Subject: Pillar drill for steel fabrication and repair shops

Hello,

We supply machine tools to fabrication and repair shops, and need a geared head pillar drill to sell under our own name. We expect to take 300 a year and can pay about 9,000 euros each.

Our customers drill structural steel up to 45 mm and tap up to M24. Their heaviest drills push with 10 kN, and at that load the spindle should not lean by more than 1.5 mm per metre. They need spindle speeds from 60 rpm or lower to at least 1,800 rpm, with no step larger than 1.7 to 1. Power feeds should run from 0.15 mm a turn or finer to 0.35 mm or coarser, and let go by themselves at a preset depth. The spindle must travel at least 200 mm.

The work varies. Together with the drill, some pieces need 500 mm under the spindle nose at the table, others 1 m at the machine's foot. The drill must reach the middle of a plate 600 mm wide. Pieces weigh up to 150 kg, and nobody should have to raise them by muscle alone. Holes up to 30 degrees off square, to either side, are common.

Existing tools and clamps must fit: Morse 4 shanks (ISO 296), and T-slots to ISO 299, 14 mm in the table and 18 mm in the foot. The supply is 400 V three-phase.

The shops are full of chips and wet with coolant, which the machine should supply and collect itself. Opening the guard at the tool must cut the drive. We also need an emergency stop and a main switch that can be locked.

The machine has to stand under a 2.5 m ceiling and weigh no more than 750 kg, the limit of our delivery lift.

Please tell us what you would propose.

Regards,
Purchasing, machine tools

## Design

**What 10 kN does to a column**

The thrust sets the frame. The brief gives 10 kN; I size the feed and frame for 12 kN, because drills go blunt. A clear metre over the foot means that the table must get out of the way, so I want a round column round which it can swing. A box column would be stiffer, but it would keep the table under the spindle.

Half of a 600 mm plate needs a throat of 300 mm. The smallest column I consider is 150 mm with a 16 mm wall, 375 mm from the spindle. Over the 823 mm between foot and head flange, 10 kN bends it by 3.75 kN m × 823 mm / (120 GPa × 15.3 million mm⁴) = 1.7 mm per metre. That is over the limit before head and base have given at all. A 180 mm column with the same wall, 450 mm from the spindle, leans 1.1 mm per metre and gives a throat of 360 mm. I take that one. Its weakest section is the 172 mm seat at the mouth of the foot: 12 kN × 450 mm over 226,000 mm³ is 24 MPa, which is low for GJL-300 iron.

**Twelve speeds from six gear paths**

A 45 mm drill at 0.23 mm a turn needs about 2,000 N/mm² × 0.23 × 45² / 8 = 116 N m. An inverter with one fixed reduction is tempting. But a 2.8 kW motor that runs up to 2,800 rpm and is geared to 1,800 gives only 19 × 1.56 = 30 N m at the slow end. Gears have to do it.

Twelve mechanical ratios would need another sliding pair and another lever. The price decides against that: a two-speed motor, 2.2 kW at 940 rpm and 2.8 kW at 1,400, doubles six ratios. Three sliding gears (17/63, 26/54, 40/40) and two ranges (17/67, 54/30) follow a 35/43 input pair. The speeds run from 52 to 2,050 rpm, and the largest step is 1.5. At 52 rpm the motor gives 2,200 W / 5.5 rad/s = 400 N m before losses.

The motor stands on the gearbox lid behind the spindle. In line above the spindle it would still clear the ceiling, but it would bury the cap over the spindle's tail, which serves the tool ejector. The height adds up as 1,325 mm to the head's underside, 395 for the head, 211 for the gearbox and 319 for the motor: 2,250 mm.

**Pushing the quill, and letting go**

The spindle runs on two taper roller bearings in a 92 mm quill with 240 mm of stroke. The drive sleeve reaches down into the quill, so 52 mm of spline still engage at full stroke.

A 15-tooth pinion, module 2.5, moves the quill by a rack cut into it. At 12 kN the pinion carries 12 kN × 18.75 mm = 225 N m. The handles sit on the same shaft. Power feed comes through a worm wheel and a 250 N m electromagnetic tooth clutch, so a button in any handle can engage it and a depth switch can drop it. A purely mechanical trip would need a linkage from the depth stop to the clutch. Three sliding gears give 0.12, 0.23 and 0.40 mm a turn. A ball clutch on the worm is set to slip at about 13 kN.

The clutch takes time to release. At 2,050 rpm and 0.40 mm the quill moves 13.7 mm/s, so a quarter of a second costs 3.4 mm. I therefore trip the switch 4 mm before the hard stop, and the operator finishes exact depths by hand.

**A table that lifts, swings, tilts and turns**

With 150 kg on it, the table and bracket weigh about 280 kg, or 2.75 kN. With the load 200 mm in front of the spindle, friction in the sleeve adds about 2 kN. A hand crank alone would break the brief, so a 0.25 kW gear motor drives a 40:1 worm and a 14-tooth pinion, rated for 6 kN at the rack. The worm's lead angle of 4 degrees holds the table when the motor stops. The crank remains for fine setting.

The bracket swings 90 degrees each way and takes the rack with it. The table support tilts 45 degrees each way on a spigot, held by six M12 T-bolts, with an index pin for level and for 30 degrees each way. The table turns on a 76 mm pivot, which is hollow and drains the coolant. The tank is cast into the base; a bought pump sends the coolant up the column.

**Iron, bar and sheet at 300 a year**

Base, column, bracket, head and gearbox are sand cast in grey iron, and the table in ductile iron. At this volume patterns pay, and one casting replaces many cut and welded plates. In return I give the shapes 1 degree of draft, 3 to 4 mm of stock on machined faces, and openings through which the cores can be held and cleaned out.

Shafts and gears are turned and hobbed. The speed and feed clusters are each three separate gears, two of them pressed on the hub of the third, because a hob could not run out between teeth that sit so close. Quill and lift share the rack module of 2.5, and both worms are module 2, so they share cutters. The cabinet is bent from 1.5 mm sheet, and the guard from 3 mm polycarbonate.

Motors, pumps, clutch, bearings, seals, springs and switchgear are bought.

**Building it up**

Bracket, rack and rack ring go onto the column before the foot is pressed on; the column is then bolted to the base, and lift, support and table follow. The head is finished on the bench: quill first, then cross shaft and feed box, feed gears, gearbox, motor, guard and handles. Its own wiring is laid in before the front panel goes on. It is hoisted onto the column flange as one unit, and the cabinet and the rest of the wiring come last.

**Against the brief**

The stronger lift called for below is not yet in the model that follows, and holds up its release, as does the tilt's grip.

- Drilling 45 mm, tapping M24: met on torque. The drill takes 116 of 192 N m at 139 rpm, the tap about 2,500 N/mm² × 3² × 24 / 8 = 68 of 400 N m at 52 rpm; cutting to be tested.
- Lean at 10 kN: the column takes 1.1 of the 1.5 mm per metre, and the quill's play up to 0.02 mm / 0.132 m = 0.15. Head, base and joints share the rest, so their give is to be worked out, and this is to be tested.
- Speeds: met, 52 to 2,050 rpm, largest step 1.5.
- Feeds: met, 0.12 to 0.40 mm. Release at depth: to be tested, with the run-on described above.
- Spindle travel: met, 240 mm for 200.
- Height under the nose: met, 587 mm over the table and 1,123 mm over the foot. Pieces too wide to fit inside the guard must stay 148 mm below the nose.
- Reach: met, 360 mm to the column and 336 mm to its foot flange, for the 300 mm needed.
- Raising 150 kg: about 4.8 kN of 6 kN by calculation; the sleeve's friction is to be tested. The bracket's two clamps must be tight while drilling, since the thrust exceeds what the lift is rated for. That they hold it is not shown; their grip needs a sum and a test. A forgotten clamp must not drop the table, so the lift's teeth have to hold 12 + 2.75 = 14.8 kN at rest. That is missed. At the root of the pinion's it is about 2.8 × 14,800 N / (22 mm × 2.5 mm) = 750 MPa. C45 would yield far below that, so rack and pinion are of tempered 42CrMo4, but even this is then at its yield: they must be twice as wide, for 375 MPa. Once its press fit slips, the worm wheel's key takes 14.8 kN × 17.5 mm / 10 mm = 26 kN on 14 mm × 2.5 mm of flank, which is 740 MPa and crushes it. The wheel's teeth take 14.8 kN × 17.5 mm / 40 mm = 6.5 kN. So the wheel's seat has to be laid out anew along with the wider rack and pinion, and its teeth must still be worked out.
- Tilt: angle met, 45 degrees each way; grip missed on tall pieces, to be tested. Between the pin's holes, only friction holds it. Six bolts at 25 kN give about 1.5 kN m, so 10 kN may stand some 150 mm to the side of the tilt axis. At 30 degrees the middle of the table, 174 mm above that axis, lies 174 / 2 = 87 mm to the side, which asks 0.87 kN m. A 150 kg piece with its middle 100 mm over the table adds 1.5 kN × 274 mm / 2 = 0.2 kN m, and the table itself 0.04. That makes 1.1 kN m, at which four bolts, with their 1 kN m, would slip. At 30 degrees the index pin helps too: in shear it holds another 71 mm² × 200 MPa × 46 mm = 0.65 kN m. But a hole in that piece's top, 200 mm over the table, asks 10 kN × 374 mm / 2 = 1.9 kN m, and 2.1 with the weights. The bolts alone slip, and the pin leaves no reserve. At 40 kN each, the bolts would hold 2.4 kN m; whether they and their slot bear that must be worked out.
- Morse 4, both T-slots, 400 V: met.
- Coolant: pump, tank and returns from table and foot are there; flow and splash are to be tested, as are the wipers and seals against wet and chips.
- Guard, emergency stop, lockable switch: met as long as the shield is on its bar; each cuts the spindle drive. With the guard open the table can still be lowered, so that it can back away from a guard it has lifted. The spindle has no brake, so its run-down time is to be tested. If a hand can reach the drill before it stops, the motor needs a brake that can be released for changing gear.
- Height: met, 2,250 of 2,500 mm.
- Mass: met by estimate, 620 of 750 kg dry (base 145, column 95, table and bracket 130, head and feed 130, gearbox 60, motor 35, electrics 25); to be weighed.
- Price: not costed, which must be done against the 9,000 euros. The two-speed motor, shared modules, castings and bought units serve it. The throated worm wheels are hobbed with radial infeed, both by one hob, since milling their teeth one space at a time would cost more.

Some weak spots stay open. At 12 kN the quill's rack is near the limit of a nitrided surface, and the feed's worm wheel takes 225 N m / 60 mm = 3.75 kN on its teeth: the life of both has to be calculated before release. At full stroke the quill is guided over only 132 mm, and its 0.02 mm of play becomes about 0.12 mm at the nose. The table's iron pivot narrows to 66 mm at its clamp, and 12 kN standing 200 mm off centre bends it to 87 MPa. That is too much for brittle grey iron under a heavy piece, so the table is cast in ductile iron, at a higher price: with the neck's notch it bears some 150 MPa, and yields at 250. The guard's bar stops the table 148 mm below the nose; the last 91 mm of lift need the table swung aside. The bar cannot be taken out for them. Its switch sits at the swivel, and the spindle would run without the guard, so the cap on the bar is a screw whose hexagon shears off when it is tight. A worn shield can still be unscrewed from the bar, and the spindle would then run too: shields are changed with the main switch locked off, and need screws that common tools cannot turn. The controller's firmware is still to be written.

design.py (build123d, millimetres) builds the pieces and their assembly, and ends with product, the parts list, where each made piece names the folder of its shop programs. Its other words: bodies: what moves as one, the first standing still; joins: how the copies of a body hold; joints: a tree, each at 0 in the pose drawn; stops: copies that meet at the end of a range; couples: gears, screws, belts and cables; followers: pushed along until they touch; springs: their two ends; order: each copy with the way it comes from, and how far; show: about six seconds of the product at work; stands: false if it is held, hung or bolted down; mounted: what a wall, door or bench holds; yearly: how many are made in a year; spec: the ratings, loads, sizes and flows of such a product; turn: leaves its place by turning; drives: what moves each axis; tools: tool points with their payload; harnesses: wires and cables with their ends, holds and runs, cut to length; fills: oil, gas, sand, potting or vacuum in a vessel, not drawn. Part 1 of 10:

FILE: design.py
"""Geared head pillar drill, 50 mm: twelve speeds, three power feeds, powered table lift."""

from collections import defaultdict, namedtuple
from functools import cache
from itertools import pairwise
from math import acos, asin, atan2, cos, degrees, dist, pi, radians, sin, sqrt, tan

from build123d import *


CUT = Mode.SUBTRACT
RIGHT, LEFT, BACK, FRONT, UP, DOWN = (1, 0, 0), (-1, 0, 0), (0, 1, 0), (0, -1, 0), (0, 0, 1), (0, 0, -1)
HERE = Location()
Screws = namedtuple("Screws", "kind d length grip places")  # each place: under the head, z toward the head
Clamp = namedtuple("Clamp", "d shank hub reach")  # a clamp screw: its thread, and the hub that takes a lever rod at reach
Gear = namedtuple("Gear", "module count face phase")  # phase: the angle of one tooth
Cluster = namedtuple("Cluster", "spline seat face gap key groove floor rim")  # three sliding gears on one hub; the gap under the middle one, and the shoe's groove: its middle above the top gear's foot, and its two diameters
Housing = namedtuple("Housing", "width height shoulder nose depth poles")  # switchgear on a rail: its terminals lie in the shoulders, above and below its nose


def at(x, y, z, way=UP):
    """A place whose z axis points that way; its x axis is the machine's x, or y if it points sideways."""
    return Location(Plane((x, y, z), x_dir=BACK if way[0] else RIGHT, z_dir=way))


def polar(r, angle, centre=(0, 0)):
    return centre[0] + r * cos(radians(angle)), centre[1] + r * sin(radians(angle))


def inch(fraction):
    """A stock size of bar or tool."""
    return round(fraction * INCH, 3)


def heading(a, b):
    return degrees(atan2(b[1] - a[1], b[0] - a[0]))


def third_centre(a, from_a, b, from_b):
    """The shaft centre at two given distances from a and b, on the left of the line from a to b."""
    span = dist(a, b)
    return polar(from_a, heading(a, b) + degrees(acos((from_a**2 + span**2 - from_b**2) / (2 * from_a * span))), a)


def in_mesh(a, teeth_a, b, teeth_b, phase_a=0):
    """The angle of a tooth of the gear at b, when the gear at a has a tooth at phase_a."""
    line = heading(a, b)
    return (line + 180 + (line - phase_a) * teeth_a / teeth_b + 180 / teeth_b) % (360 / teeth_b)


def cluster_faces(cluster):
    """The widths of its three gears, from below. The middle one seats on the lowest one's longer teeth, and so clears that gear's mate by the gap."""
    return cluster.face + cluster.gap, cluster.face + 1 - cluster.gap, cluster.face


def oblong(u0, u1, v0, v1, corner=0):
    """The corners of a rectangle, cut off at 45 degrees if corner is given."""
    if not corner:
        return [(u0, v0), (u1, v0), (u1, v1), (u0, v1)]
    return [(u0 + corner, v0), (u1 - corner, v0), (u1, v0 + corner), (u1, v1 - corner), (u1 - corner, v1), (u0 + corner, v1), (u0, v1 - corner), (u0, v0 + corner)]


def circle_of(place, d, angles):
    return [place * Pos(*polar(d / 2, a)) for a in angles]


def wheel_radius(teeth):
    """Of a worm wheel's rim, beside its throat."""
    return WORM_M * (teeth + 3) / 2


def seat_for(bearing):
    return BEARINGS[bearing][0] + SEAT


def housing_for(bearing):
    """N7 for the cups of the taper rollers; H7 for the ball bearings, which are pressed on their shafts only and slide in their housings."""
    return BEARINGS[bearing][1] + (-RING_FIT if bearing in TAPER_ROLLERS else RING_PLAY)


# ---------------------------------------------------------------- fits and standard parts
RUN, TIGHT, SEAT, BACKLASH = 0.05, 0.03, 0.012, 0.1  # play off a running shaft; oversize of a pressed one and of a bearing seat; thinning of each tooth
RING_FIT, RING_PLAY, LEAD_IN, WIPER = 0.02, 0.012, 1.5, 4  # undersize of an N7 bore, oversize of an H7 one, and the chamfer of one that is closed unseen; the square section of felt wipers
INCH, SHEET, BEND_R, LUG = 25.4, 1.52, 1.5, 0.8
PLATE, END_PLAY, FINE, EXTRA_FINE = inch(1 / 4), 0.3, 1.5, 1  # the play behind a floating bearing; two fine pitches
PORT, SMALL_GLAND, KNOB_THREAD, KNOB_DEPTH, CROSS_PIN, PIN_LENGTH = 16, 12, 8, 14, 4, 24  # fine threads of plugs, sight glasses and glands; M8 of knobs and levers; spring pins
TIP_EDGE, PUSH_ROD, SPRING_SLOT = 0.8, inch(1 / 4), inch(3 / 32)  # the chamfer of teeth; bright rod; an end mill's width
SMALL_EYE, LARGE_EYE = (12, 22), (16, 28)  # lifting threads for eye bolts DIN 580: size and depth
RELIEF, ROD_NECK = 2, 6.3  # the groove that a thread runs out in, and its diameter at M8
PITCH = {3: 0.5, 4: 0.7, 5: 0.8, 6: 1, 8: 1.25, 10: 1.5, 12: 1.75, 16: 2}
CLEARANCE = {3: 3.4, 4: 4.5, 5: 5.5, 6: 6.6, 8: 9, 10: 11, 12: 13.5, 16: 17.5}
CAP_HEAD = {3: (5.5, 2.5), 4: (7, 3), 5: (8.5, 4), 6: (10, 5), 8: (13, 6), 10: (16, 8), 12: (18, 10), 16: (24, 14)}  # ISO 4762: head, key
PAN_HEAD = {3: (5.6, 2.4), 4: (8, 3.1), 5: (9.5, 3.7)}  # ISO 7045: head, height
HEXAGON = {4: (7, 2.8, 3.2), 6: (10, 4, 5.2), 12: (18, 7.5, 10.8)}  # ISO 4017 and 4032: flats, head, nut
KEYS = {14: (5, 5, 3, 2.3), 20: (6, 6, 3.5, 2.8), 25: (8, 7, 4, 3.3), 28: (8, 7, 4, 3.3), 30: (8, 7, 4, 3.3)}  # DIN 6885: width, height, depth in shaft, in hub
KEYS |= {29: (4, 4, 2.5, 1.8), 35: (5, 5, 3, 2.3)}  # smaller ones in the hollow hubs of the sliding gears
CIRCLIPS = {10: (9.6, 1), 14: (13.4, 1), 29: (27.6, 1.5), 30: (28.6, 1.5), 35: (33, 1.5), 40: (37.5, 1.75)}  # DIN 471: groove, thickness
BEARINGS = {"6002": (15, 32, 9), "6004": (20, 42, 12), "6005": (25, 47, 12), "6006": (30, 55, 13), "6008": (40, 68, 15), "6009": (45, 75, 16),
            "6202": (15, 35, 11), "6205": (25, 52, 15), "7202": (15, 35, 11), "3203": (17, 40, 17.5), "32007": (35, 62, 18), "32010": (50, 80, 20)}
TAPER_ROLLERS = ("32007", "32010")
G38, G38_PITCH, G1, G1_PITCH = 16.66, 1.337, 33.25, 2.309  # ISO 228 G3/8 and G1
PANEL_HOLE = 22.5  # IEC 60947-5-1, 22 mm devices
BUTTON_D, BUTTON_FOOT, BUTTON_PUSH, BEZEL_H = 23.4, 6, 4, 12  # what slides or turns in their bezels
DRAFT, STOCK, HEAVY_STOCK = 1, 3, 4  # of the sand castings: degrees, and the metal left for machining
CLAMP_ROD, SHORT_ROD, SPEED_ROD, ROD_END = (inch(7 / 16), 56), (inch(7 / 16), 26), (inch(1 / 2), 88), 12  # lever rods of bright bar: diameter, length between their M8 ends

# ---------------------------------------------------------------- base and column (from the floor under the spindle)
REACH = 450  # spindle axis to column axis
BASE_HALF, BASE_FRONT, BASE_REAR, BASE_CORNER = 250, -160, 595, 55
DECK_Z, DECK_FRONT, GUTTER_Z, BASE_RIM = 118, 325, 98, 10
FACE_HALF, FACE_FRONT, FACE_REAR, FACE_Z, FACE_CORNER = 217.5, -133, 310, 130, 35
BASE_SLOT, BASE_SLOT_X = (18, 31, 12, 30), 100  # T-slot 18, ISO 299: throat, head width, head height, floor
TANK_FRONT, TANK_FLOOR, BASE_CEILING, BASE_WALL, BASE_TOP = 200, 12, 86, 14, 20
TANK_ROOMS = (TANK_FRONT, BASE_CEILING, False), (TANK_FRONT, FACE_Z - BASE_TOP, True), (DECK_FRONT + 65, DECK_Z - BASE_TOP, False)  # front, ceiling, and if in bays
BASE_RIB, BASE_RIBS_Y, COVER_D, COVER_VENTS = 12, (-36, 79), 126, circle_of(HERE, 64, range(0, 360, 45))
ANCHORS = [(side * (BASE_HALF - 18), y) for side in (-1, 1) for y in (5, 415)]
PUMP_AT, RETURN_AT = Pos(172, 484, DECK_Z), Pos(-180, 484, DECK_Z)
LEVEL_EYES = [at(BASE_HALF - 2, 490, z, RIGHT) for z in (36, 70)]
TANK_PORT, ANCHOR_HOLE, ANCHOR_SEAT = 90, 18, 24
PORT_CAP = 100, 10  # shuts the core hole under the column against coolant mist
TANK_BASKET, STRAINER_SEAT = (84, 35, 97), (98, 1)  # the chip basket: diameter, depth and rim; the diameter and depth of the recess for that rim
HOSE_D, HOSE_BORE, TAIL_HEX, TAIL_H, SWIVEL_H = 16, 8, 8, 30, 38  # coolant hose, 12 inside; the bore, the hexagons and the lengths of its fittings
PUMP_OUTLET, RETURN_INLET = Pos(0, -67, 26), RETURN_AT * Pos(0, 0, PLATE)
GUTTER_DRAINS, SIEVE_D = [Pos(x + u, (FACE_REAR + DECK_FRONT) / 2, GUTTER_Z) for x in (-160, 160) for u in range(-48, 49, 6)], 3  # two rows of holes that keep chips out of the tank
TANK_DRAIN = at(0, BASE_REAR - 2, TANK_FLOOR + 10, BACK)
SLOT_ENTRIES, SLOT_ENTRY_D = [(x, FACE_REAR - 4) for x in (-BASE_SLOT_X, BASE_SLOT_X)], 32  # for the T-slot cutter
COLUMN_D, COLUMN_BORE, COLUMN_SEAT_D, COLUMN_FIT = 180, 148, 172, 0.09  # the last: its oversize in the foot
FOOT_D, FOOT_H, FOOT_SQUARE, FOOT_FLANGE, FOOT_BOLT = 206, 217, 228, 30, 92
RING_D, RING_H, RING_BEVEL, FOOT_SUNK, GLAND_FACE = 226, 25, 6, 4, 32
COLUMN_SPIGOT_D, COLUMN_SPIGOT = 228, 14  # in the head; it backs the flange over the rack's groove, and makes its root 28 thick
COLUMN_TOP, FLANGE_D, FLANGE_H = 1180, 285, 22
COLUMN_EYES = circle_of(Pos(0, 0, COLUMN_TOP + COLUMN_SPIGOT - DECK_Z), COLUMN_D - 8, (90, 270))
FOOT_AT, RING_Z, SWING_GROOVE = Pos(0, REACH, DECK_Z), DECK_Z + FOOT_H, 8
TANK_SEATS = (STRAINER_SEAT, RETURN_AT), (PORT_CAP, FOOT_AT)
HOSE_PORT_D, HOSE_PORT, FOOT_GLAND = 25, at(FOOT_D / 2, 0, 132, RIGHT), at(0, FOOT_D / 2 + 3, 84, BACK)
FOOT_SCREWS = Screws("ISO4762", 16, 55, FOOT_FLANGE, [FOOT_AT * Pos(x, y, FOOT_FLANGE) for x in (-FOOT_BOLT, FOOT_BOLT) for y in (-FOOT_BOLT, FOOT_BOLT)])
HEAD_SCREWS = Screws("ISO4017", 12, 45, FLANGE_H, circle_of(at(0, REACH, COLUMN_TOP - FLANGE_H, DOWN), 254, range(0, 360, 60)))
PUMP_SCREWS = Screws("ISO4762", 6, 20, 8, [PUMP_AT * Pos(x, y, 8) for x in (-48, 48) for y in (-52, 52)])
RETURN_SCREWS = Screws("ISO4762", 6, 16, PLATE, circle_of(RETURN_AT * Pos(0, 0, PLATE), 108, (90, 210, 330)))

# ---------------------------------------------------------------- bracket, lift and table (from the column axis, at the height of the tilt axis)
TILT_Z, SWUNG, SWING = 602, 4, 90
BRACKET = Pos(0, REACH, TILT_Z) * Rot(0, 0, SWUNG)
SLEEVE_D, SLEEVE_LOW, BRACKET_TOP, BRACKET_HALF = 224, -132, 90, 100
BRACKET_EYES = [Pos(x, y, BRACKET_TOP) for x, y in ((-108, 48), (44, -152))]
LIFT_TRAVEL = 530
LIFT_DOWN = TILT_Z + SLEEVE_LOW - RING_Z - RING_H
LIFT_UP = LIFT_TRAVEL - LIFT_DOWN
TILT_Y, TILT_FLANGE, TILT_SPIGOT, TILT_SOCKET, TILT_CIRCLE, TILT_RANGE = -196, 24, 92, 40, 140, 45
TILT_FACE = at(0, TILT_Y, 0, FRONT)
TILT_SLOT, BOLT_ENTRY_D, TILT_GROOVE, NUT_PAD = (14, 24, 8.5, 18.5), 32, 9, 48  # a round T-slot 14
SPIGOT_PROFILE = [(0, 2 - TILT_SOCKET), ((TILT_SPIGOT - RUN) / 2 - 1, 2 - TILT_SOCKET), ((TILT_SPIGOT - RUN) / 2, 3 - TILT_SOCKET), ((TILT_SPIGOT - RUN) / 2, 0), (TILT_CIRCLE, 0)]
TILT_BOLT_ANGLES, STOP_PIN, TILT_STOP_R, SWING_STOP_R = (-25, 205, 0, 180, 25, 155), 8, 30, 97
TILT_BOLTS = [TILT_FACE * Rot(0, 0, a) * Pos(TILT_CIRCLE / 2, 0) for a in TILT_BOLT_ANGLES]
INDEX_ANGLE, INDEX_R, INDEX_D, INDEX_DEPTH, INDEX_SINK, INDEX_PLAY = 25, 108, 9.5, 84, 12, 0.01  # the pin points at the tilt axis, and goes into a reamed hole in the spigot
INDEX_AT = Pos(0, TILT_Y + 26) * Rot(0, INDEX_ANGLE, 0) * at(INDEX_R, 0, 0, RIGHT)
INDEX_RING, INDEX_RING_CORD, INDEX_RING_Z = 7, 1.5, -8  # an O-ring in a groove keeps it from shaking out
LUG_HALF, CLAMP_Y, SLIT = 35, 126, inch(1 / 2)  # the slit as wide as an end mill
CLAMP_FACE, INDEX_FACE, CLAMP_SEATS = 28, 26, [at(LUG_HALF - 1, CLAMP_Y, z, RIGHT) for z in (-84, 68)]
LOWER_SCREW, UPPER_SCREW, PIVOT_SCREW, LOCK_SCREW = Clamp(16, 66, INCH, 84), Clamp(16, 66, INCH, 110), Clamp(12, 48, inch(13 / 16), 50), Clamp(16, 48, inch(11 / 8), 74)  # hubs of bright bar
PIVOT_D, PIVOT_BOSS, PIVOT_LOW, PIVOT_TOP = 76, 112, -37, 70
PIVOT_SWELL, PIVOT_ROOT, NECK_R = 12, 3, 4.5  # the boss is so much thicker in front, where it backs the cotter; the radii under the table's shoulder and in its neck
PIVOT_NECK, COTTER_D, COTTER_Y, COTTER_DROP, COTTER_GAP = 66, 22, 39.5, 28, 4  # a split cotter wedges the neck at 14 degrees, and keeps the table from lifting out
PIVOT_THRUST = (12, 26, 4)  # a needle bearing under the screw's hub: 200 N on the lever hold 480 N m
PLAIN_COTTER, TAPPED_COTTER = (COTTER_GAP / 2, PIVOT_SCREW.shank / 2 - PIVOT_THRUST[2], PIVOT_SCREW.d + 0.5), (-PIVOT_SCREW.shank / 2, -COTTER_GAP / 2, PIVOT_SCREW.d)  # ends and bore
PIVOT_CLAMP, COTTER_SEAT = at(0, -REACH - COTTER_Y, PIVOT_TOP - COTTER_DROP, RIGHT), at(COTTER_Y, 0, 0, BACK)
COTTER_MOUTH, COTTER_HALF, PIVOT_THROW = 26.5, 18, 110  # the spot faces at both ends of its bore; its lever swings to just under the table's hub
TABLE_W, TABLE_DEPTH, TABLE_CORNER, TABLE_EDGE, TABLE_HUB_H, TABLE_PIVOT_END = 580, 460, 50, 48, 104, -218
TABLE_SLOT, TABLE_SLOT_ANGLE, SLOT_REACH = (14, 24, 9, 24), 37.5, 311  # T-slot 14, ISO 299
TABLE = BRACKET * Pos(0, -REACH, PIVOT_TOP + TABLE_HUB_H)
TABLE_GUTTER, TABLE_WELL, TABLE_HUB_D, TABLE_RIM, TABLE_FACE_INSET = -25, 44, 134, 10, 27.5
WELL_BASKET, WELL_LEDGE, WELL_NECK = (34, 50, 42), -45, 36  # a strainer in the well, below the slots and the gutter's drain; the ledge that it hangs on
PIVOT_BORE, OUTLET_BORE, OUTLET_THREAD, DRAIN_D, SINK_D, PLUG_THREAD, PLUG_FACE = 24, (31, 22), 14, 10.2, 8, 15, (22, 2)  # the ways of the coolant
NECK_LOW, NECK_TOP = (-TABLE_HUB_H - COTTER_DROP + side * (COTTER_D / 2 + 2.5) for side in (-1, 1))
PIVOT_PROFILE = [(0, TABLE_PIVOT_END), (PIVOT_D / 2 - 3, TABLE_PIVOT_END), ((PIVOT_D - RUN) / 2, TABLE_PIVOT_END + 3), ((PIVOT_D - RUN) / 2, NECK_LOW), (PIVOT_NECK / 2, NECK_LOW, NECK_R),
                 (PIVOT_NECK / 2, NECK_TOP, NECK_R), ((PIVOT_D - RUN) / 2, NECK_TOP), ((PIVOT_D - RUN) / 2, -TABLE_HUB_H, PIVOT_ROOT), (PIVOT_D, -TABLE_HUB_H)]
TABLE_PLUG = Screws("ISO4017", 12, 12, 0, [at(0, 1 - TABLE_DEPTH / 2, -34, FRONT)])
TABLE_SINK, TABLE_OUTLET = Pos(0, 19 - TABLE_DEPTH / 2, TABLE_GUTTER), at(0, 0, TABLE_PIVOT_END, DOWN)
DRAIN_AT = TABLE * TABLE_OUTLET * Pos(0, 0, TAIL_HEX)
RACK_M, WORM_M, WORM_D, WHEEL_FACE = 2.5, 2, 28, 20  # for lift and quill alike
THROAT_D = WORM_D + 2.5 * WORM_M  # the worm wheels' hollow is a little wider than the worm, so that oil gets in
RACK_W, RACK_T, RACK_BACK = inch(7 / 8), inch(3 / 4), COLUMN_D / 2 + 0.3
RACK_LOW, RACK_LENGTH, KEEP_R = RING_Z + RING_H - TILT_Z, 804, 2
RACK_KEEP = oblong(COLUMN_D / 2 + 0.2, RACK_BACK + RACK_T + 1, COLUMN_TOP - DECK_Z - FLANGE_H, COLUMN_TOP - DECK_Z - FLANGE_H + 8)  # a groove in the flange for its top end
TOP_STOP_ANGLE = SWING + degrees(asin((RACK_W + STOP_PIN + 0.4) / 2 / SWING_STOP_R))
TOP_STOPS = circle_of(Pos(0, 0, COLUMN_TOP + COLUMN_SPIGOT - DECK_Z), 2 * SWING_STOP_R, (180 - TOP_STOP_ANGLE, 180 + TOP_STOP_ANGLE))  # the swing stops the rack at both its ends
RING_AT, SWING_PIN, TILT_PIN = Pos(0, 0, RACK_LOW - RING_H), at(0, -SWING_STOP_R, 0, DOWN), TILT_FACE * at(0, TILT_STOP_R, 2 - TILT_SOCKET, DOWN)
LIFT_TEETH, PINION_SHIFT, LIFT_FACE, LIFT_WHEEL_TEETH, LIFT_WHEEL_HUB = 14, 0.3, 28, 40, 14
LIFT_X, LIFT_Z = -(RACK_BACK + RACK_T + RACK_M * (LIFT_TEETH / 2 + PINION_SHIFT - 1)), -42
LIFT_BOX_X, LIFT_BOX_INNER, LIFT_BOX_REAR, LIFT_WHEEL_Y = -182, -54, 108, 72
LIFT_SHAFT = at(LIFT_X, 0, LIFT_Z, BACK)
RACK_AT, LIFT_GAPS = Pos(-RACK_BACK, 0, RACK_LOW), [LIFT_Z - RACK_LOW + k * pi * RACK_M for k in range(-18, 59)]
LIFT_COVER_AT, LIFT_BUSH, LIFT_BUSH_Z = LIFT_SHAFT * Pos(0, 0, LIFT_BOX_REAR), (20, 25, 25), (-41.5, LIFT_BOX_REAR - 21.5)
LIFT_KEY, LIFT_WORM_KEY = (20, 74, 20), (14, 105, 40)  # shaft, middle, length
LIFT_WORM = at(LIFT_X, LIFT_WHEEL_Y, LIFT_Z + (WORM_M * LIFT_WHEEL_TEETH + WORM_D) / 2, LEFT)
LIFT_SEAT = LIFT_X - LIFT_BOX_X  # along the worm, from its middle to the gear motor
LIFT_BORES = ((88, 58), (44, -16), (25, -48))  # round the pinion shaft: diameter, floor
WORM_BORES, OILER = ((housing_for("7202"), -39), (26, -42)), Pos(LIFT_WORM.position) * Pos(0, 0, 36)
RACK_WAY = (RACK_W + 0.4, RACK_BACK + RACK_T + 0.7)  # width, and floor from the column's axis
COLUMN_WIPERS = (96, 75), (189, 255)  # in the bracket's top, between slit and rack: first angle and arc
CRANK_SEAT, CRANK_R, CRANK_ARM, CRANK_W, CRANK_HUB_D, CRANK_HUB = 166, 125, 12, 22, 28, 24  # pushed in, its arm passes the motor's fins and cowl by 4
LIFT_WORM_HALF, LIFT_GEAR_H, LIFT_BEARING_Z = 20, 80, (WORM_BORES[0][1], LIFT_SEAT - BEARINGS["7202"][2])
DOG_BORE, DOG_TRAVEL, DOG_SLOT, DOG_DEPTH = 12, 8, 4.763, 4  # the slot of a 3/16 in end mill
CRANK = Pos(0, 0, CRANK_SEAT) * Rot(0, 0, 35)  # on the worm
CRANK_PIN, CRANK_SPRING = CRANK * at(0, 0, -6, RIGHT), (25.2, 28, CRANK_SEAT - LIFT_SEAT - LIFT_GEAR_H)  # the spring keeps the crank off the pin while the motor runs
LIFT_COVER_T, LIFT_SHAFT_END = 8, 112
LIMITS_AT, LIMITS_LEAD = LIFT_COVER_AT * Pos(0, 0, LIFT_COVER_T), at(0, 42, 30, BACK)  # the geared limit switch, and the mouth of its gland
LIFT_MOTOR_AT, LIFT_MOTOR_LEADS = LIFT_WORM * Pos(0, 0, LIFT_SEAT), [at(105, 136, 62, BACK), at(142, 104, 3, DOWN)]  # the mouths of its two glands
LIMITS_SCREWS = Screws("ISO4762", 5, 10, 4, [LIMITS_AT * Pos(x, 0, 4) for x in (-35, 35)])
LIFT_COVER_SCREWS = Screws("ISO4762", 6, 20, LIFT_COVER_T, circle_of(LIMITS_AT, 102, (45, 135, 225, 315)))
LIFT_MOTOR_SCREWS = Screws("ISO4762", 6, 16, 6, [LIFT_WORM * Pos(x, y, LIFT_SEAT + 6) for x in (-24, 24) for y in (-24, 24)])
RACK_SCREW = Screws("ISO4762", 8, 30, 15, [at(-RACK_BACK - RACK_T / 2, 0, RACK_LOW - 15, DOWN)])
RACK_STOP = Screws("ISO4762", 8, 12, 0, [at(-RACK_BACK - RACK_T, 0, BRACKET_TOP + LIFT_UP + CAP_HEAD[8][0] / 2, LEFT)])

# ---------------------------------------------------------------- head (from its underside, on the spindle axis)
HEAD_Z, HEAD_H, HEAD_HALF, HEAD_WALL = 1325, 395, 105, 10
PANEL_Y, HEAD_REAR, PAD_HALF, HEAD_FLANGE_H = -105, 547, 120, 42
HEAD_FRONT, HEAD = PANEL_Y + SHEET, Pos(0, 0, HEAD_Z)
BAY_BACK, HEAD_FLOOR, SHELF_LOW, SHELF = -58, 20, 153, 171
HEAD_FOOT, HEAD_CHIN, HEAD_SEAT, BULKHEAD = COLUMN_TOP - HEAD_Z, 222, 303, 278  # the flange's face; the ends of the machined underside and top, and of the gear bays
FRONT_BAY = (HEAD_WALL + 2 - HEAD_HALF, HEAD_HALF - HEAD_WALL - 2, HEAD_FLOOR, HEAD_H - 12)
COLUMN_AT, COLUMN_RECESS, PINION_BORE, SHELF_HOLE = at(0, REACH, HEAD_FOOT, DOWN), COLUMN_SPIGOT + 1, 48, 24
HEAD_EYE, EYE_FACE, EYE_BOSS = Pos(0, 400, 449), (36, 12), (44, 46)  # in the roof, behind the gearbox: diameter and depth of its spot face and of the boss under it
CROSS_BOSS, EJECT_DEPTH, LOCK_BORE, LOCK_DEPTH, LOCK_THREAD = 76, 60, 14, HEAD_HALF - 10, 50
DOG_WAY_R, WORM_NOTCH_R, BAR_NOTCH_R, WORM_NOTCH_H, BAR_NOTCH_H = 6, 12, 3, HEAD_FLOOR + 4, HEAD_FLOOR + 6  # milled corners and depths
NOSE_Z, STROKE, QUILL_D, QUILL_LOW, QUILL_TOP, SPINDLE_LENGTH = 1253, 240, 92, 24, 448, 680
QUILL_PLAY, QUILL_HOME, RACK_FLAT = 0.02, 430, 42  # in the honed bore; the level on the quill that the ejector plunger stops; the flat on which the rack's teeth have their full width
GEAR_RELIEF, UPPER_GUIDE, GUIDE_MOUTH = (31, 15, 6), (192, 325), (35, 120)  # the quill's top clears the take-off gear: x, y and corner; the ends of its second bearing, and the angles between which that is open for the feed gears
QUILL_OILER, RACK_NIPPLE = at(-HEAD_HALF, 0, (SHELF_LOW + SHELF) / 2, LEFT), at(-30, 70, 0, DOWN)  # for the bore, and for the closed room of pinion and rack
NOSE = Pos(0, 0, NOSE_Z)
MORSE_D, MORSE_TAPER, MORSE_DEPTH = 31.267, 1 / 19.254, 107  # Morse 4 socket, ISO 296
NOSE_D, NOSE_H, DRIFT_SLOT = 68, 14, (39, 12.2)
NOSE_BEARING_Z, TAIL_BEARING_Z, QUILL_BORE, NOSE_SEAL, NOSE_SEAL_Z = 35, 344, 54, (58, 72, 8), 25
QUILL_MOUTH, QUILL_WIPER = (63, TAIL_BEARING_Z + 20), (QUILL_D - TIGHT, QUILL_D + 2 * WIPER, WIPER)  # the room for the spindle nut's spanner and the sleeve's nose
SPINDLE_THREAD, NOSE_THREAD, DRIFT_AT = (35, TAIL_BEARING_Z + 15, TAIL_BEARING_Z + 30), (84, QUILL_LOW, NOSE_BEARING_Z), at(0, 0, 117.5, RIGHT)  # pitch 1.5: diameter and ends
SPANNER_HOLES, QUILL_NIPPLE = circle_of(at(0, 0, NOSE_H + 1, DOWN), 82, (0, 180)), at(0, QUILL_D / 2, 76, BACK)
EJECTOR_ROD, EJECTOR_BEVEL, EJECTOR_HEAD, EJECTOR_BORE, EJECTOR_SEAT = inch(5 / 16), 2, (14, 4), 8.2, (13, SPINDLE_LENGTH - 20)
EJECTOR_TIP, EJECTOR_LIFT, EJECTOR_GAP = 118.5, 3, 4  # its lower end above the nose, its head above the spindle, and the cap above its head by more than the stop pad can give
STOP_PAD, STOP_PAD_T, QUILL_BUFFER = (14, 14, 4), inch(3 / 8), (QUILL_D - 2, 110, 5)  # width, height and corner of the pad that ends each return; the ring that ends the ejector's stroke
CRADLE_W, PAD_PROUD = 26, 2  # the pad stands in a steel cradle, which takes the plunger before the ejector rod can touch its cap
GUIDE_PIN, GUIDE_Z, GUIDE_FLOOR, GUIDE_LOW = (8, 14), 70, QUILL_D / 2 - 3.5, 128  # a dowel in the head runs in a keyway of the quill, and keeps it from turning
GUIDE_AT, GUIDE_WAY = at(0, BAY_BACK, GUIDE_Z, FRONT), at(0, -GUIDE_FLOOR, QUILL_HOME, FRONT)
QUILL_SEAL, QUILL_SEAL_Z = (48, 62, 8), 88  # keeps what comes in at the drift slot out of the nose bearing
SPLINE_M, SPINDLE_SPLINE, SLEEVE_SPLINE, SPEED_SPLINE, FEED_SPLINE = 1, 28, 44, 23, 18  # involute splines: module and teeth
COLLAR_Z, COLLAR_H, COLLAR_D, COLLAR_FRONT = -31, 20, 116, -92
COLLAR = Pos(0, 0, COLLAR_Z)
COLLAR_SCREW = Screws("ISO4762", 8, 30, 19, [at(16, 70, COLLAR_Z + COLLAR_H / 2, RIGHT)])
DEPTH_X, DEPTH_Y, SCALE_ZERO, DOG_H, DEPTH_THREAD, DEPTH_TOP = 7, -74, 51, 24, 22, 303
DEPTH_SCREW, DEPTH_JOURNAL, DEPTH_COLLAR, DEPTH_KNOB_D, DEPTH_KNOB_H, THUMB = 12, 10, 20, 36, 20, (6, 14, 20)  # the last: thread, length and head of a thumb screw
DOG_AT = Pos(DEPTH_X, DEPTH_Y, SCALE_ZERO + STROKE)
COLLAR_LUG, COLLAR_SLIT, DEPTH_LOCK = 80, inch(1 / 4), at(DEPTH_X, COLLAR_FRONT, COLLAR_H / 2, FRONT)  # the clamp at its back
KNOB_PIN, KNOB_RIM = at(0, 0, -7, RIGHT), -13
POINTER_AT = at(DEPTH_X, PANEL_Y, SCALE_ZERO + STROKE, FRONT)
POINTER_SCREWS = Screws("ISO7045", 3, 12, 7, [POINTER_AT * Pos(0, y, 4) for y in (-5, 5)])
SWITCH_FREE, SWITCH_TRIP, SWITCH_TRAVEL, TRIP_MARGIN = 10, 1, 8, 0.5  # how far the plunger of a limit switch stands out, goes in until it trips, and can go in; the top one trips this far before its stop
FEED_OVERRUN = 4  # the bottom one trips this far before the dog lands, so that the power feed has run out by then
PLUNGERS_OUT = {"depth": SWITCH_FREE, "top": SWITCH_FREE - SWITCH_TRIP - TRIP_MARGIN, "guard": SWITCH_FREE - SWITCH_TRIP + TRIP_MARGIN}
DEPTH_SWITCHES = [at(46, -72, 45), at(DEPTH_X, -72, 324) * Rot(0, 180, 0)]  # bottom and top of the stroke
TRIP_LENGTH, TRIP_NUT, DOG_WING = 20, (5, 8, 4.7), (46, 4)  # a set screw with a lock nut sets each of the two: one in the dog's wing (its end and underside), one in the depth screw's top
TRIP_SCREWS = Screws("ISO4026", TRIP_NUT[0], TRIP_LENGTH, 0, [DEPTH_SWITCHES[0] * Pos(0, 0, SWITCH_FREE - SWITCH_TRIP - FEED_OVERRUN + STROKE + TRIP_LENGTH),
                                                              Pos(DEPTH_X, DEPTH_Y, DEPTH_SWITCHES[1].position.Z - PLUNGERS_OUT["top"])])
TRIP_SEATS = [Pos(p.position.X, p.position.Y, z) for p, z in zip(TRIP_SCREWS.places, (DOG_AT.position.Z + DOG_H / 2, DEPTH_TOP))]
SWITCH_SCREWS = Screws("ISO4762", 4, 35, 28, [p * at(x, -14, -14, FRONT) for p in DEPTH_SWITCHES for x in (-11, 11)])
READOUT_X, READOUT_H, READOUT_BAR_X = 68, 74, 80
READOUT_SCREWS = Screws("ISO7045", 4, 12, 4, [at(HEAD_HALF + 9, -92, z, RIGHT) for z in (16, 52)])
READOUT_BAR_AT = Pos(READOUT_BAR_X, COLLAR_FRONT, COLLAR_Z)
READOUT_PAD, BAR_NOTCH = (HEAD_HALF + 5, -76), oblong(READOUT_BAR_X - 12, READOUT_BAR_X + 12, PANEL_Y - 10, COLLAR_FRONT - 2)
DOG_WAY = [(-32, SCALE_ZERO - DOG_H / 2), (DEPTH_X + 17, SCALE_ZERO - DOG_H / 2, 0), (DEPTH_X + 17, HEAD_FLOOR - 1), (68, HEAD_FLOOR - 1), (68, 351), (-32, 351)]
READOUT_BAR_SCREWS = Screws("ISO7045", 4, 16, 8, [at(READOUT_BAR_X + x, COLLAR_FRONT - 8, COLLAR_Z + 13, FRONT) for x in (-15, 15)])
EJECT_AT, EJECT_D, EJECT_PULL, EJECT_NECK, EJECT_REACH = at(0, PANEL_Y, 370, FRONT), 24, 14, 29, 72
LOCK_AT, LOCK_PAD = at(-HEAD_HALF, -40, 90, LEFT), (LOCK_BORE - 2 * RUN, -88, -45)
PAD_SET_SCREW = Screws("ISO4026", 5, 12, 0, [LOCK_AT * at(-17, 0, -54, LEFT)])
CHART_AT, CHART_W, CHART_H = at(PAD_HALF, 443, 148, RIGHT), 130, 80
PANEL = at(0, HEAD_FRONT, 0, FRONT)
BUTTON_X, BUTTON_LOW, BUTTON_PITCH = -51, 35, 50
CONTROLS = [at(BUTTON_X, PANEL_Y, BUTTON_LOW + k * BUTTON_PITCH, FRONT) for k in range(5)]  # table, jog, reverse, stop, forward
STOP_AT, TACHO_AT = at(BUTTON_X, PANEL_Y, 292, FRONT), at(BUTTON_X, PANEL_Y, 336, FRONT)
LAMPS = [at(BUTTON_X + x, PANEL_Y, 366, FRONT) for x in (-15, 15)]
PANEL_SCREWS = Screws("ISO7045", 4, 10, SHEET, [at(x, PANEL_Y, z, FRONT) for x, z in
                      ((-100, 6), (-100, 131), (-100, 268), (-100, 388), (100, 388), (100, 249), (100, 82), (58, 6))])
EARTH_SCREW = Screws("ISO7045", 4, 10, SHEET, [at(-22, PANEL_Y, BUTTON_LOW, FRONT)])
VALVE_AT, VALVE_H, VALVE_NECK, VALVE_BORE = at(-60, 190, 0, DOWN), 38, 9.5, 8
VALVE_INLET = HEAD * VALVE_AT * at(0, 0, -HEAD_FLOOR, DOWN)  # the hose's crimped fitting goes into the same thread from inside
HOSE_LINK, HOSE_BALL, HOSE_BEND = 15, 13, 28  # the jointed hose: pitch, ball, and the degrees that one joint bends
VALVE_STEM, VALVE_OUTLET = at(0, 0, VALVE_H / 2, LEFT), HEAD * VALVE_AT * Pos(0, 0, VALVE_H)
GUARD_GLAND, HANDLE_GLAND = at(-65, -65, 0, DOWN), at(-HEAD_HALF, 165, 60, LEFT)
PANEL_TIES, HEAD_TIE, PICKUP_HOLE = [at(-82, HEAD_FRONT, z, BACK) for z in (118, 218, 268)], Pos(-76, 120, HEAD_FLOOR), at(-42, BAY_BACK, 336, FRONT)

# ---------------------------------------------------------------- feed (head coordinates)
QUILL_TEETH, QUILL_SHIFT, FEED_WHEEL_TEETH, CROSS_Z, FEED_WORM_X = 15, 0.5, 60, 95, 114
CROSS_Y = RACK_FLAT + RACK_M * (QUILL_TEETH / 2 + QUILL_SHIFT - 1)
CROSS, QUILL_GAPS = at(0, CROSS_Y, CROSS_Z, RIGHT), [HEAD_Z + CROSS_Z - NOSE_Z + k * pi * RACK_M for k in range(-4, 33)]
RACK_START = QUILL_GAPS[0] - pi * RACK_M / 2
CROSS_BEARING, CLUTCH_X, CLUTCH_D, OUTER_BEARING = 42, 58, 105, 136
CROSS_END, CROSS_FACE, SPRING_FLOOR, HUB_THREAD, HUB_WAY, SUPPORT_WASHER, WHEEL_BUSH = -136.5, 48, 7.5, 20, 38, (25.05, 32, 3), (30, 36, 28)
DAMPER_D, DAMPER_T, DAMPER_ROOM, DAMPER_SEAT = 57, 14, 82, 47  # in the spring case; free on the way down, it holds the returning handles to 60 rpm, and the quill arrives with 0.1 J
DAMPER_HUB, DAMPER_DISC, STUB, STUB_END = 20, (44, 5, 9), (12, 10), 0.5 - HEAD_HALF - DAMPER_SEAT  # its rotor sits on two flats of the cross shaft
CROSS_OUTER = CROSS_BEARING + BEARINGS["6006"][2]
CROSS_BEARINGS, CROSS_CIRCLIPS = (CROSS_BEARING, -CROSS_OUTER), (CROSS_OUTER, -CROSS_OUTER - CIRCLIPS[30][1])
CLUTCH_KEY, HUB_KEY, HUB_NUT_X, CONE_X = (30, 80, 40), (25, 160, 16), 171, 181.3
FEED_M, FEED_FACE, FEED_SHIFT = 1.75, 10, 22
TAKE_OFF, FEED_STEP, FEED_FINE, FEED_MEDIUM, FEED_COARSE, FEED_LINK = (23, 56), (17, 51), (20, 45), (30, 35), (39, 26), (17, 47)
SPINDLE_XY, WORM_XY, SLIDING_XY = (0, 0), (FEED_WORM_X, CROSS_Y - (WORM_M * FEED_WHEEL_TEETH + WORM_D) / 2), (50, 77)
TAKE_OFF_XY = polar(FEED_M * sum(TAKE_OFF) / 2, 100)
CHANGE_XY = third_centre(TAKE_OFF_XY, FEED_M * sum(FEED_STEP) / 2, SLIDING_XY, FEED_M * sum(FEED_FINE) / 2)
IDLER_XY = third_centre(SLIDING_XY, FEED_M * sum(FEED_LINK) / 2, WORM_XY, FEED_M * sum(FEED_LINK) / 2)
IDLER_PHASE = in_mesh(SLIDING_XY, FEED_LINK[0], IDLER_XY, FEED_LINK[1])
FEED_CENTRES = (TAKE_OFF_XY, CHANGE_XY, SLIDING_XY)
FEED_LOW, FEED_HIGH, LINK_Z, FINE_Z, STEP_Z, TAKE_OFF_Z = SHELF - 9, 384, 173, 271, 336, 366
MEDIUM_Z, COARSE_Z = FINE_Z + FEED_FACE + 1 + FEED_SHIFT, FINE_Z - FEED_FACE - 1 - FEED_SHIFT
FEED_PINS = [at(*xy, z, RIGHT) for xy, z in ((TAKE_OFF_XY, TAKE_OFF_Z - 6), (CHANGE_XY, COARSE_Z - 6), (CHANGE_XY, MEDIUM_Z + 16), (CHANGE_XY, STEP_Z + 16))]
TAKE_OFF_GEAR = Gear(FEED_M, TAKE_OFF[1], FEED_FACE, in_mesh(SPINDLE_XY, TAKE_OFF[0], TAKE_OFF_XY, TAKE_OFF[1])), -1  # and the side of its hub
STEP_GEAR = Gear(FEED_M, FEED_STEP[1], FEED_FACE, in_mesh(TAKE_OFF_XY, FEED_STEP[0], CHANGE_XY, FEED_STEP[1])), 1
MEDIUM_GEAR, COARSE_GEAR = (Gear(FEED_M, FEED_MEDIUM[0], FEED_FACE, 0), 1), (Gear(FEED_M, FEED_COARSE[0], FEED_FACE, 0), -1)
FEED_CLUSTER = Cluster(FEED_SPLINE, 29, FEED_FACE, 2, 18, 18, 38, 52)
COARSE_SLIDER, FINE_SLIDER, MEDIUM_SLIDER = (Gear(FEED_M, b, face, in_mesh(CHANGE_XY, a, SLIDING_XY, b))
                                             for (a, b), face in zip((FEED_COARSE, FEED_FINE, FEED_MEDIUM), cluster_faces(FEED_CLUSTER)))
WORM_TOP_BEARING, OVERLOAD_NUT_Z, OVERLOAD_BORE, IDLER_BORE, FEED_BORE = 134, 145, 12, 16, 18
WORM_THREADS, WORM_HALF, WORM_FLATS, WORM_PIN = ((17, -9, 0), (15, OVERLOAD_NUT_Z, OVERLOAD_NUT_Z + 5)), 22, 164, at(0, 0, -20 - CROSS_Z, RIGHT)
WORM_END, LINK_FACE, OVERLOAD_JOURNAL, IDLER_STUD, FINE_WHEEL_Z, FINE_WHEEL_D, FINE_WHEEL_H = -46, 12, 10, 10, -26, 92, 24
WORM_CIRCLIP_Z = LINK_Z + LINK_FACE + 0.5
OVERLOAD_BALL, OVERLOAD_SEAT, OVERLOAD_CIRCLE, OVERLOAD_WASHER = 5, 3.9, 18.6, (12, 26, 2.75)  # a ramp of 39 degrees and 575 N of spring: it slips at 10 N m, or 13 kN on the quill
OVERLOAD_BALL_Z = LINK_Z + 0.5 - sqrt(OVERLOAD_BALL**2 - OVERLOAD_SEAT**2) / 2
OVERLOAD_Z, OVERLOAD_RING_H = OVERLOAD_BALL_Z - 1.5 * OVERLOAD_BALL, 8.6
OVERLOAD_HOLES, OVERLOAD_WASHER_Z = circle_of(HERE, OVERLOAD_CIRCLE, range(30, 360, 60)), OVERLOAD_Z - OVERLOAD_WASHER[2]
BOX_X, BOX_FRONT, BOX_REAR, BOX_H, BOSS_X = 143, WORM_XY[1] - 29, 210, 202, 175
BOX_ROOM = (BOX_FRONT + 6, BOX_REAR - 14, HEAD_FLOOR, BOX_H - 12)
BATH_LEVEL, BATH_DAM = 36, (WORM_XY[1] + 27, WORM_XY[1] + 34, HEAD_FLOOR - 2, 43)  # the worm wheel's teeth dip in oil, which stands behind a dam in the box and the sill of the head's window, on liquid sealant
SILL_FRONT, SILL_REAR, SILL_TOP = BATH_DAM[0] - 4, 134, BATH_LEVEL + 10
HEAD_WINDOW = [(BOX_ROOM[0], HEAD_FLOOR), (SILL_FRONT, HEAD_FLOOR), (SILL_FRONT, SILL_TOP), (SILL_REAR, SILL_TOP), (SILL_REAR, BOX_ROOM[3]), (BOX_ROOM[0], BOX_ROOM[3])]
SILL_BORES = (CLUTCH_D + 2, HEAD_HALF - HEAD_WALL - 2), (2 * wheel_radius(FEED_WHEEL_TEETH) + 2, HEAD_HALF - 2.5)  # the sill clears the dry clutch and the wheel: diameter, floor
GEAR_NIPPLE, NIPPLE_REACH = at(-HEAD_HALF, TAKE_OFF_XY[1], TAKE_OFF_Z + FEED_FACE / 2, LEFT), 40  # greases the teeth of the take-off gear
STEP_NIPPLE, STEP_REACH = at(-HEAD_HALF, CHANGE_XY[1], STEP_Z + FEED_FACE / 2, LEFT), 72  # and this one those of the step gear; the sliding and link gears are greased through the hatch
BOX_WALL, WORM_NOTCH, IDLER_SEAT = BOX_X - 8, oblong(-36, 30, -25, 27.5), Pos(*IDLER_XY, LINK_Z - 1)
BOX_SCREWS = Screws("ISO4762", 6, 45, 31, [at(BOX_X - 7, y, z, RIGHT) for y, z in ((-27, 195), (90, 195), (202, 195), (32, 10), (117, 10), (202, 10))])
BOX_DOWELS = [at(BOX_X - 1, 203, z, LEFT) for z in (34, 172)]
OVERLOAD_PLUG = at(BOX_X, WORM_XY[1], 165, RIGHT)  # the overload clutch is greased through its hole
BOX_PLUGS, BOX_DRAIN = [at(BOX_X, 180, z, RIGHT) for z in (146, BATH_LEVEL)], at(122, 160, 0, DOWN)  # filler and sight glass
BOX_FLAP = at(BOX_X, 176, 178, RIGHT)
BOX_FLAP_SCREW = Screws("ISO7045", 4, 8, SHEET, [BOX_FLAP * Pos(0, 11, SHEET)])
WORM_CAP_SCREWS = Screws("ISO4762", 4, 12, 4, circle_of(at(*WORM_XY, -4, DOWN), 53, (-60, 60, 180)))
CLUTCH_SCREWS = Screws("ISO4762", 6, 20, 12, circle_of(CROSS * Pos(0, 0, FEED_WORM_X + 2), 76, (30, 150, 270)))
CLUTCH_DOWEL, CLUTCH_DOWELS = (6, 24), circle_of(Pos(0, 0, WHEEL_FACE / 2), 76, (90, 210, 330))  # on the feed wheel; they carry the torque
BRUSH_AT = at(CLUTCH_X + 8, CROSS_Y, 0, DOWN)
BRUSH_HOLE = BRUSH_AT * Pos(0, -32)
HEAD_LUG_SCREWS = Screws("ISO7045", 4, 6, LUG, [at(-25, BAY_BACK - LUG, 110, FRONT), BRUSH_AT * Pos(0, -62, LUG)])  # the head's earth and the clutch's return
HUB_D, HUB_SEAT, HUB_FACE, WHEEL_DISH = 96, 151, 208, (28, 72, 13, 17)
HANDLE_X, HANDLE_LEAN, HANDLE_ROOT, HANDLE_END, BUTTON_TRAVEL = 185, 11, 26, 215, 3
HANDLE_D, HANDLE_THREAD, HANDLE_SHOULDER, HANDLE_FLOOR, HUB_COVER_D = 16, 14, HANDLE_ROOT + 18, 15, 80
HANDLE_BUTTON_H, DIMPLE_D, GRIP_KNURL = 17, 8, 30  # the knurl under the grip
HANDLES = [CROSS * Pos(0, 0, HANDLE_X) * Rot(0, 0, a) * Rot(0, 90 - HANDLE_LEAN, 0) for a in (73, 193, 313)]
ROD_SCREW, ROD_UNDERCUT, ROD_THREAD = 6, 4.4, 9
ROD_BORE, CONE_BORE, CONE_SPRING = 6.5, 10, (150, CONE_X - 9)

HANDLE_ROD, CONE_ROD = (HANDLE_ROOT - ROD_THREAD, HANDLE_END + BUTTON_TRAVEL + ROD_THREAD), (STUB_END - 1.5, CONE_SPRING[1] + ROD_THREAD, 1)
HUB_SCREWS = Screws("ISO10642", 4, 10, 3, circle_of(CROSS * Pos(0, 0, HUB_FACE), 60, (13, 133, 253)))
SPRING_CASE, SPRING_HOOK, SPRING_ROOM, SPRING_W = at(-HEAD_HALF, CROSS_Y, CROSS_Z, LEFT), at(0, 1 - DOG_SLOT / 2, 0, LEFT), 104, 30
SWITCH_NECK, SWITCH_SEAT = 12, DAMPER_SEAT + 14  # of the handle switch on the spring case
DAMPER_AT = SPRING_CASE * at(0, 0, DAMPER_SEAT, DOWN)
DAMPER_SCREWS = Screws("ISO7045", 4, 8, 1.6, circle_of(DAMPER_AT * Pos(0, 0, 1.6), 68, (90, 270)))
SPRING_CASE_SCREWS = Screws("ISO4762", 6, 16, 6, circle_of(SPRING_CASE * Pos(0, 0, 6), 126, (0, 120, 240)))
SELECTOR_X, SELECTOR_FRONT, SELECTOR_REAR, SELECTOR_LOW, SELECTOR_TOP = 127, 46, 190, 204, 344
FEED_LEVER, FEED_ARM = at(SELECTOR_X, 112, 300, RIGHT) * Rot(0, 0, -90), 38
FEED_THROW, FEED_NEUTRAL = (degrees(asin(shift / FEED_ARM)) for shift in (FEED_SHIFT, FEED_SHIFT / 2))
FEED_STOPS = (-FEED_THROW, -FEED_NEUTRAL, 0, FEED_NEUTRAL, FEED_THROW)  # in the neutrals the fine feed wheel turns freely
SELECTOR_SCREWS = Screws("ISO4762", 6, 25, 15, [at(SELECTOR_X - 7, y, z, RIGHT) for y in (SELECTOR_FRONT + 9, SELECTOR_REAR - 9) for z in (SELECTOR_LOW + 9, SELECTOR_TOP - 9)])
SELECTOR_DOWELS = [at(SELECTOR_X - 1, y, 265, LEFT) for y in (SELECTOR_FRONT + 9, SELECTOR_REAR - 9)]
FEED_CHART, FEED_CHART_W, FEED_CHART_H, RIVET_D, RIVET_LENGTH = at(SELECTOR_X, 165, 299, RIGHT), 34, 54, 2, 5
CHART_RIVETS = [FEED_CHART * Pos(x, y) for x, y in oblong(-13, 13, -23, 23)]
HATCH, HATCH_W, HATCH_H = at(SELECTOR_X, 118, 238, RIGHT), 102, 52
HATCH_SCREWS = Screws("ISO7045", 4, 10, SHEET, [HATCH * Pos(x, y, SHEET) for x in (-43, 43) for y in (-18, 18)])

# ---------------------------------------------------------------- gearbox (from its joint with the head, on the spindle axis)
GEARBOX = Pos(0, 0, HEAD_Z + HEAD_H)
CASE_HALF, CASE_FRONT, CASE_REAR, CASE_H, CASE_WALL, CASE_FLOOR = 119.5, -117, 345, 205, 10, 17
CASE_BROW, CASE_TOP_FRONT, CASE_HEEL, CASE_HEEL_H = 150, -97, 295, 70
LID_Z, LID_H, MOTOR_XY, MOTOR_H = 191, 20, (0, 225), 319
LID_HALF, LID_FRONT, LID_REAR = CASE_HALF - 5, CASE_TOP_FRONT + 5, CASE_REAR - 5.5
LID_TOP, FLOOR_BOSS, FLOOR_PAD = LID_Z + LID_H, FEED_HIGH - HEAD_H, (-73, 73, -45, 246)
SLEEVE_HOLES, PINION_HOLE, MOTOR_RECESS = (64, 58), 78, (180, 4.5)  # in floor and lid; IEC 100 B5 spigot
INPUT_M, SPEED_M, SPEED_FACE, SPEED_SHIFT, RANGE_SHIFT = 2, 2.5, 14, 30, 39
INPUT, FIRST, SECOND, THIRD, LOW_RANGE, HIGH_RANGE = (35, 43), (17, 63), (26, 54), (40, 40), (17, 67), (54, 30)
LAY_XY = polar(SPEED_M * sum(LOW_RANGE) / 2, 77)
SPLINE_XY = third_centre(LAY_XY, SPEED_M * sum(THIRD) / 2, MOTOR_XY, INPUT_M * sum(INPUT) / 2)
SHAFT_SEATS = [(Pos(*xy), housing_for(code), BEARINGS[code][2]) for xy, code in ((LAY_XY, "6205"), (SPLINE_XY, "6004"))]
THIRD_Z, INPUT_Z, BULL_Z, BULL_FACE, SLEEVE_BEARING_Z = 65, 156, 126, 22, -7
FIRST_Z, SECOND_Z = THIRD_Z - SPEED_FACE - 1 - SPEED_SHIFT, THIRD_Z + SPEED_FACE + 1 + SPEED_SHIFT
RANGE_Z, BULL_DISH, BULL_WEB = SECOND_Z - RANGE_SHIFT, 144, 8
TOP_BEARING_Z, SLEEVE_SEAL, SHIFT_SEAL, RANGE_BORE, SPOT_FACE, UNION_THREAD = 4, (45, 75, 7), (12, 22, 7), 50, 24, 10
SLEEVE_NOSE, SLEEVE_BORE = -81, (31, 6)  # the sleeve reaches into the quill, so that its spline drives to the end of the stroke
CAP_ROOM = 54, NOSE_Z + SPINDLE_LENGTH + EJECTOR_LIFT + EJECTOR_HEAD[1] + EJECTOR_GAP - GEARBOX.position.Z - LID_TOP
CAP_OILER = Pos(11, 0, CAP_ROOM[1] + 6)  # its oil runs down the spindle's spline into the tail bearing
SPEED_CLUSTER, SHIFT_RING_T, RANGE_NECK, RANGE_WAIST = Cluster(SPEED_SPLINE, 35, SPEED_FACE, 3, 25, 22, 46, 58), 3.5, 54, 68
FIRST_SLIDER, THIRD_SLIDER, SECOND_SLIDER = (Gear(SPEED_M, a, face, in_mesh(LAY_XY, b, SPLINE_XY, a)) for (a, b), face in zip((FIRST, THIRD, SECOND), cluster_faces(SPEED_CLUSTER)))
FEED_CLUSTER_AT, SPEED_CLUSTER_AT = Pos(*SLIDING_XY, FINE_Z - FEED_FACE - 1), Pos(*SPLINE_XY, THIRD_Z - SPEED_FACE - 1)
LAY_KEY, INPUT_KEY, MOTOR_KEY, SECOND_HUB = (30, 72, 100), (20, INPUT_Z + 16, 25), (28, -33, 40), 20  # the hub under the second gear gives it 28 of the key's flank
FIRST_GEAR, THIRD_GEAR, SECOND_GEAR = ((Gear(SPEED_M, pair[1], SPEED_FACE, 0), LAY_KEY[0], length)  # with bore and length
                                       for pair, length in ((FIRST, THIRD_Z - FIRST_Z), (THIRD, SECOND_Z - SECOND_HUB - THIRD_Z), (SECOND, SPEED_FACE + SECOND_HUB)))
INPUT_GEAR = Gear(INPUT_M, INPUT[1], 20, 0), INPUT_KEY[0], LID_Z - INPUT_Z - 2
LEVER_X, LEVER_Z, LEVER_HUB_D, LEVER_DISC, LEVER_RIDGE, SHIFT_D, DETENT_R = 62, 102, 66, 12, 26, 12, 23
GROOVE, SHIFT_BORES = SHIFT_D + 0.2, [at(x, CASE_FRONT, LEVER_Z, FRONT) for x in (-LEVER_X, LEVER_X)]
RANGE_ARM, SPEED_ARM, RANGE_ARM_Y, SPEED_ARM_Y, RANGE_GROOVE = 64, 116, -42, 206, SHIFT_D + 1
RANGE_ARM_ANGLE = degrees(asin((RANGE_Z + SPEED_FACE + RANGE_GROOVE / 2 - LEVER_Z) / RANGE_ARM))
RANGE_THROW = degrees(asin((SECOND_Z + SPEED_FACE + RANGE_GROOVE / 2 - LEVER_Z) / RANGE_ARM)) - RANGE_ARM_ANGLE
NEUTRAL_SHIFT = (BULL_FACE + RANGE_SHIFT - SPEED_FACE + RANGE_GROOVE - SHIFT_D) / 2  # both ranges are 1.5 out of mesh, with the cluster hanging on its shoe
RANGE_NEUTRAL = degrees(asin(sin(radians(RANGE_ARM_ANGLE)) + NEUTRAL_SHIFT / RANGE_ARM)) - RANGE_ARM_ANGLE
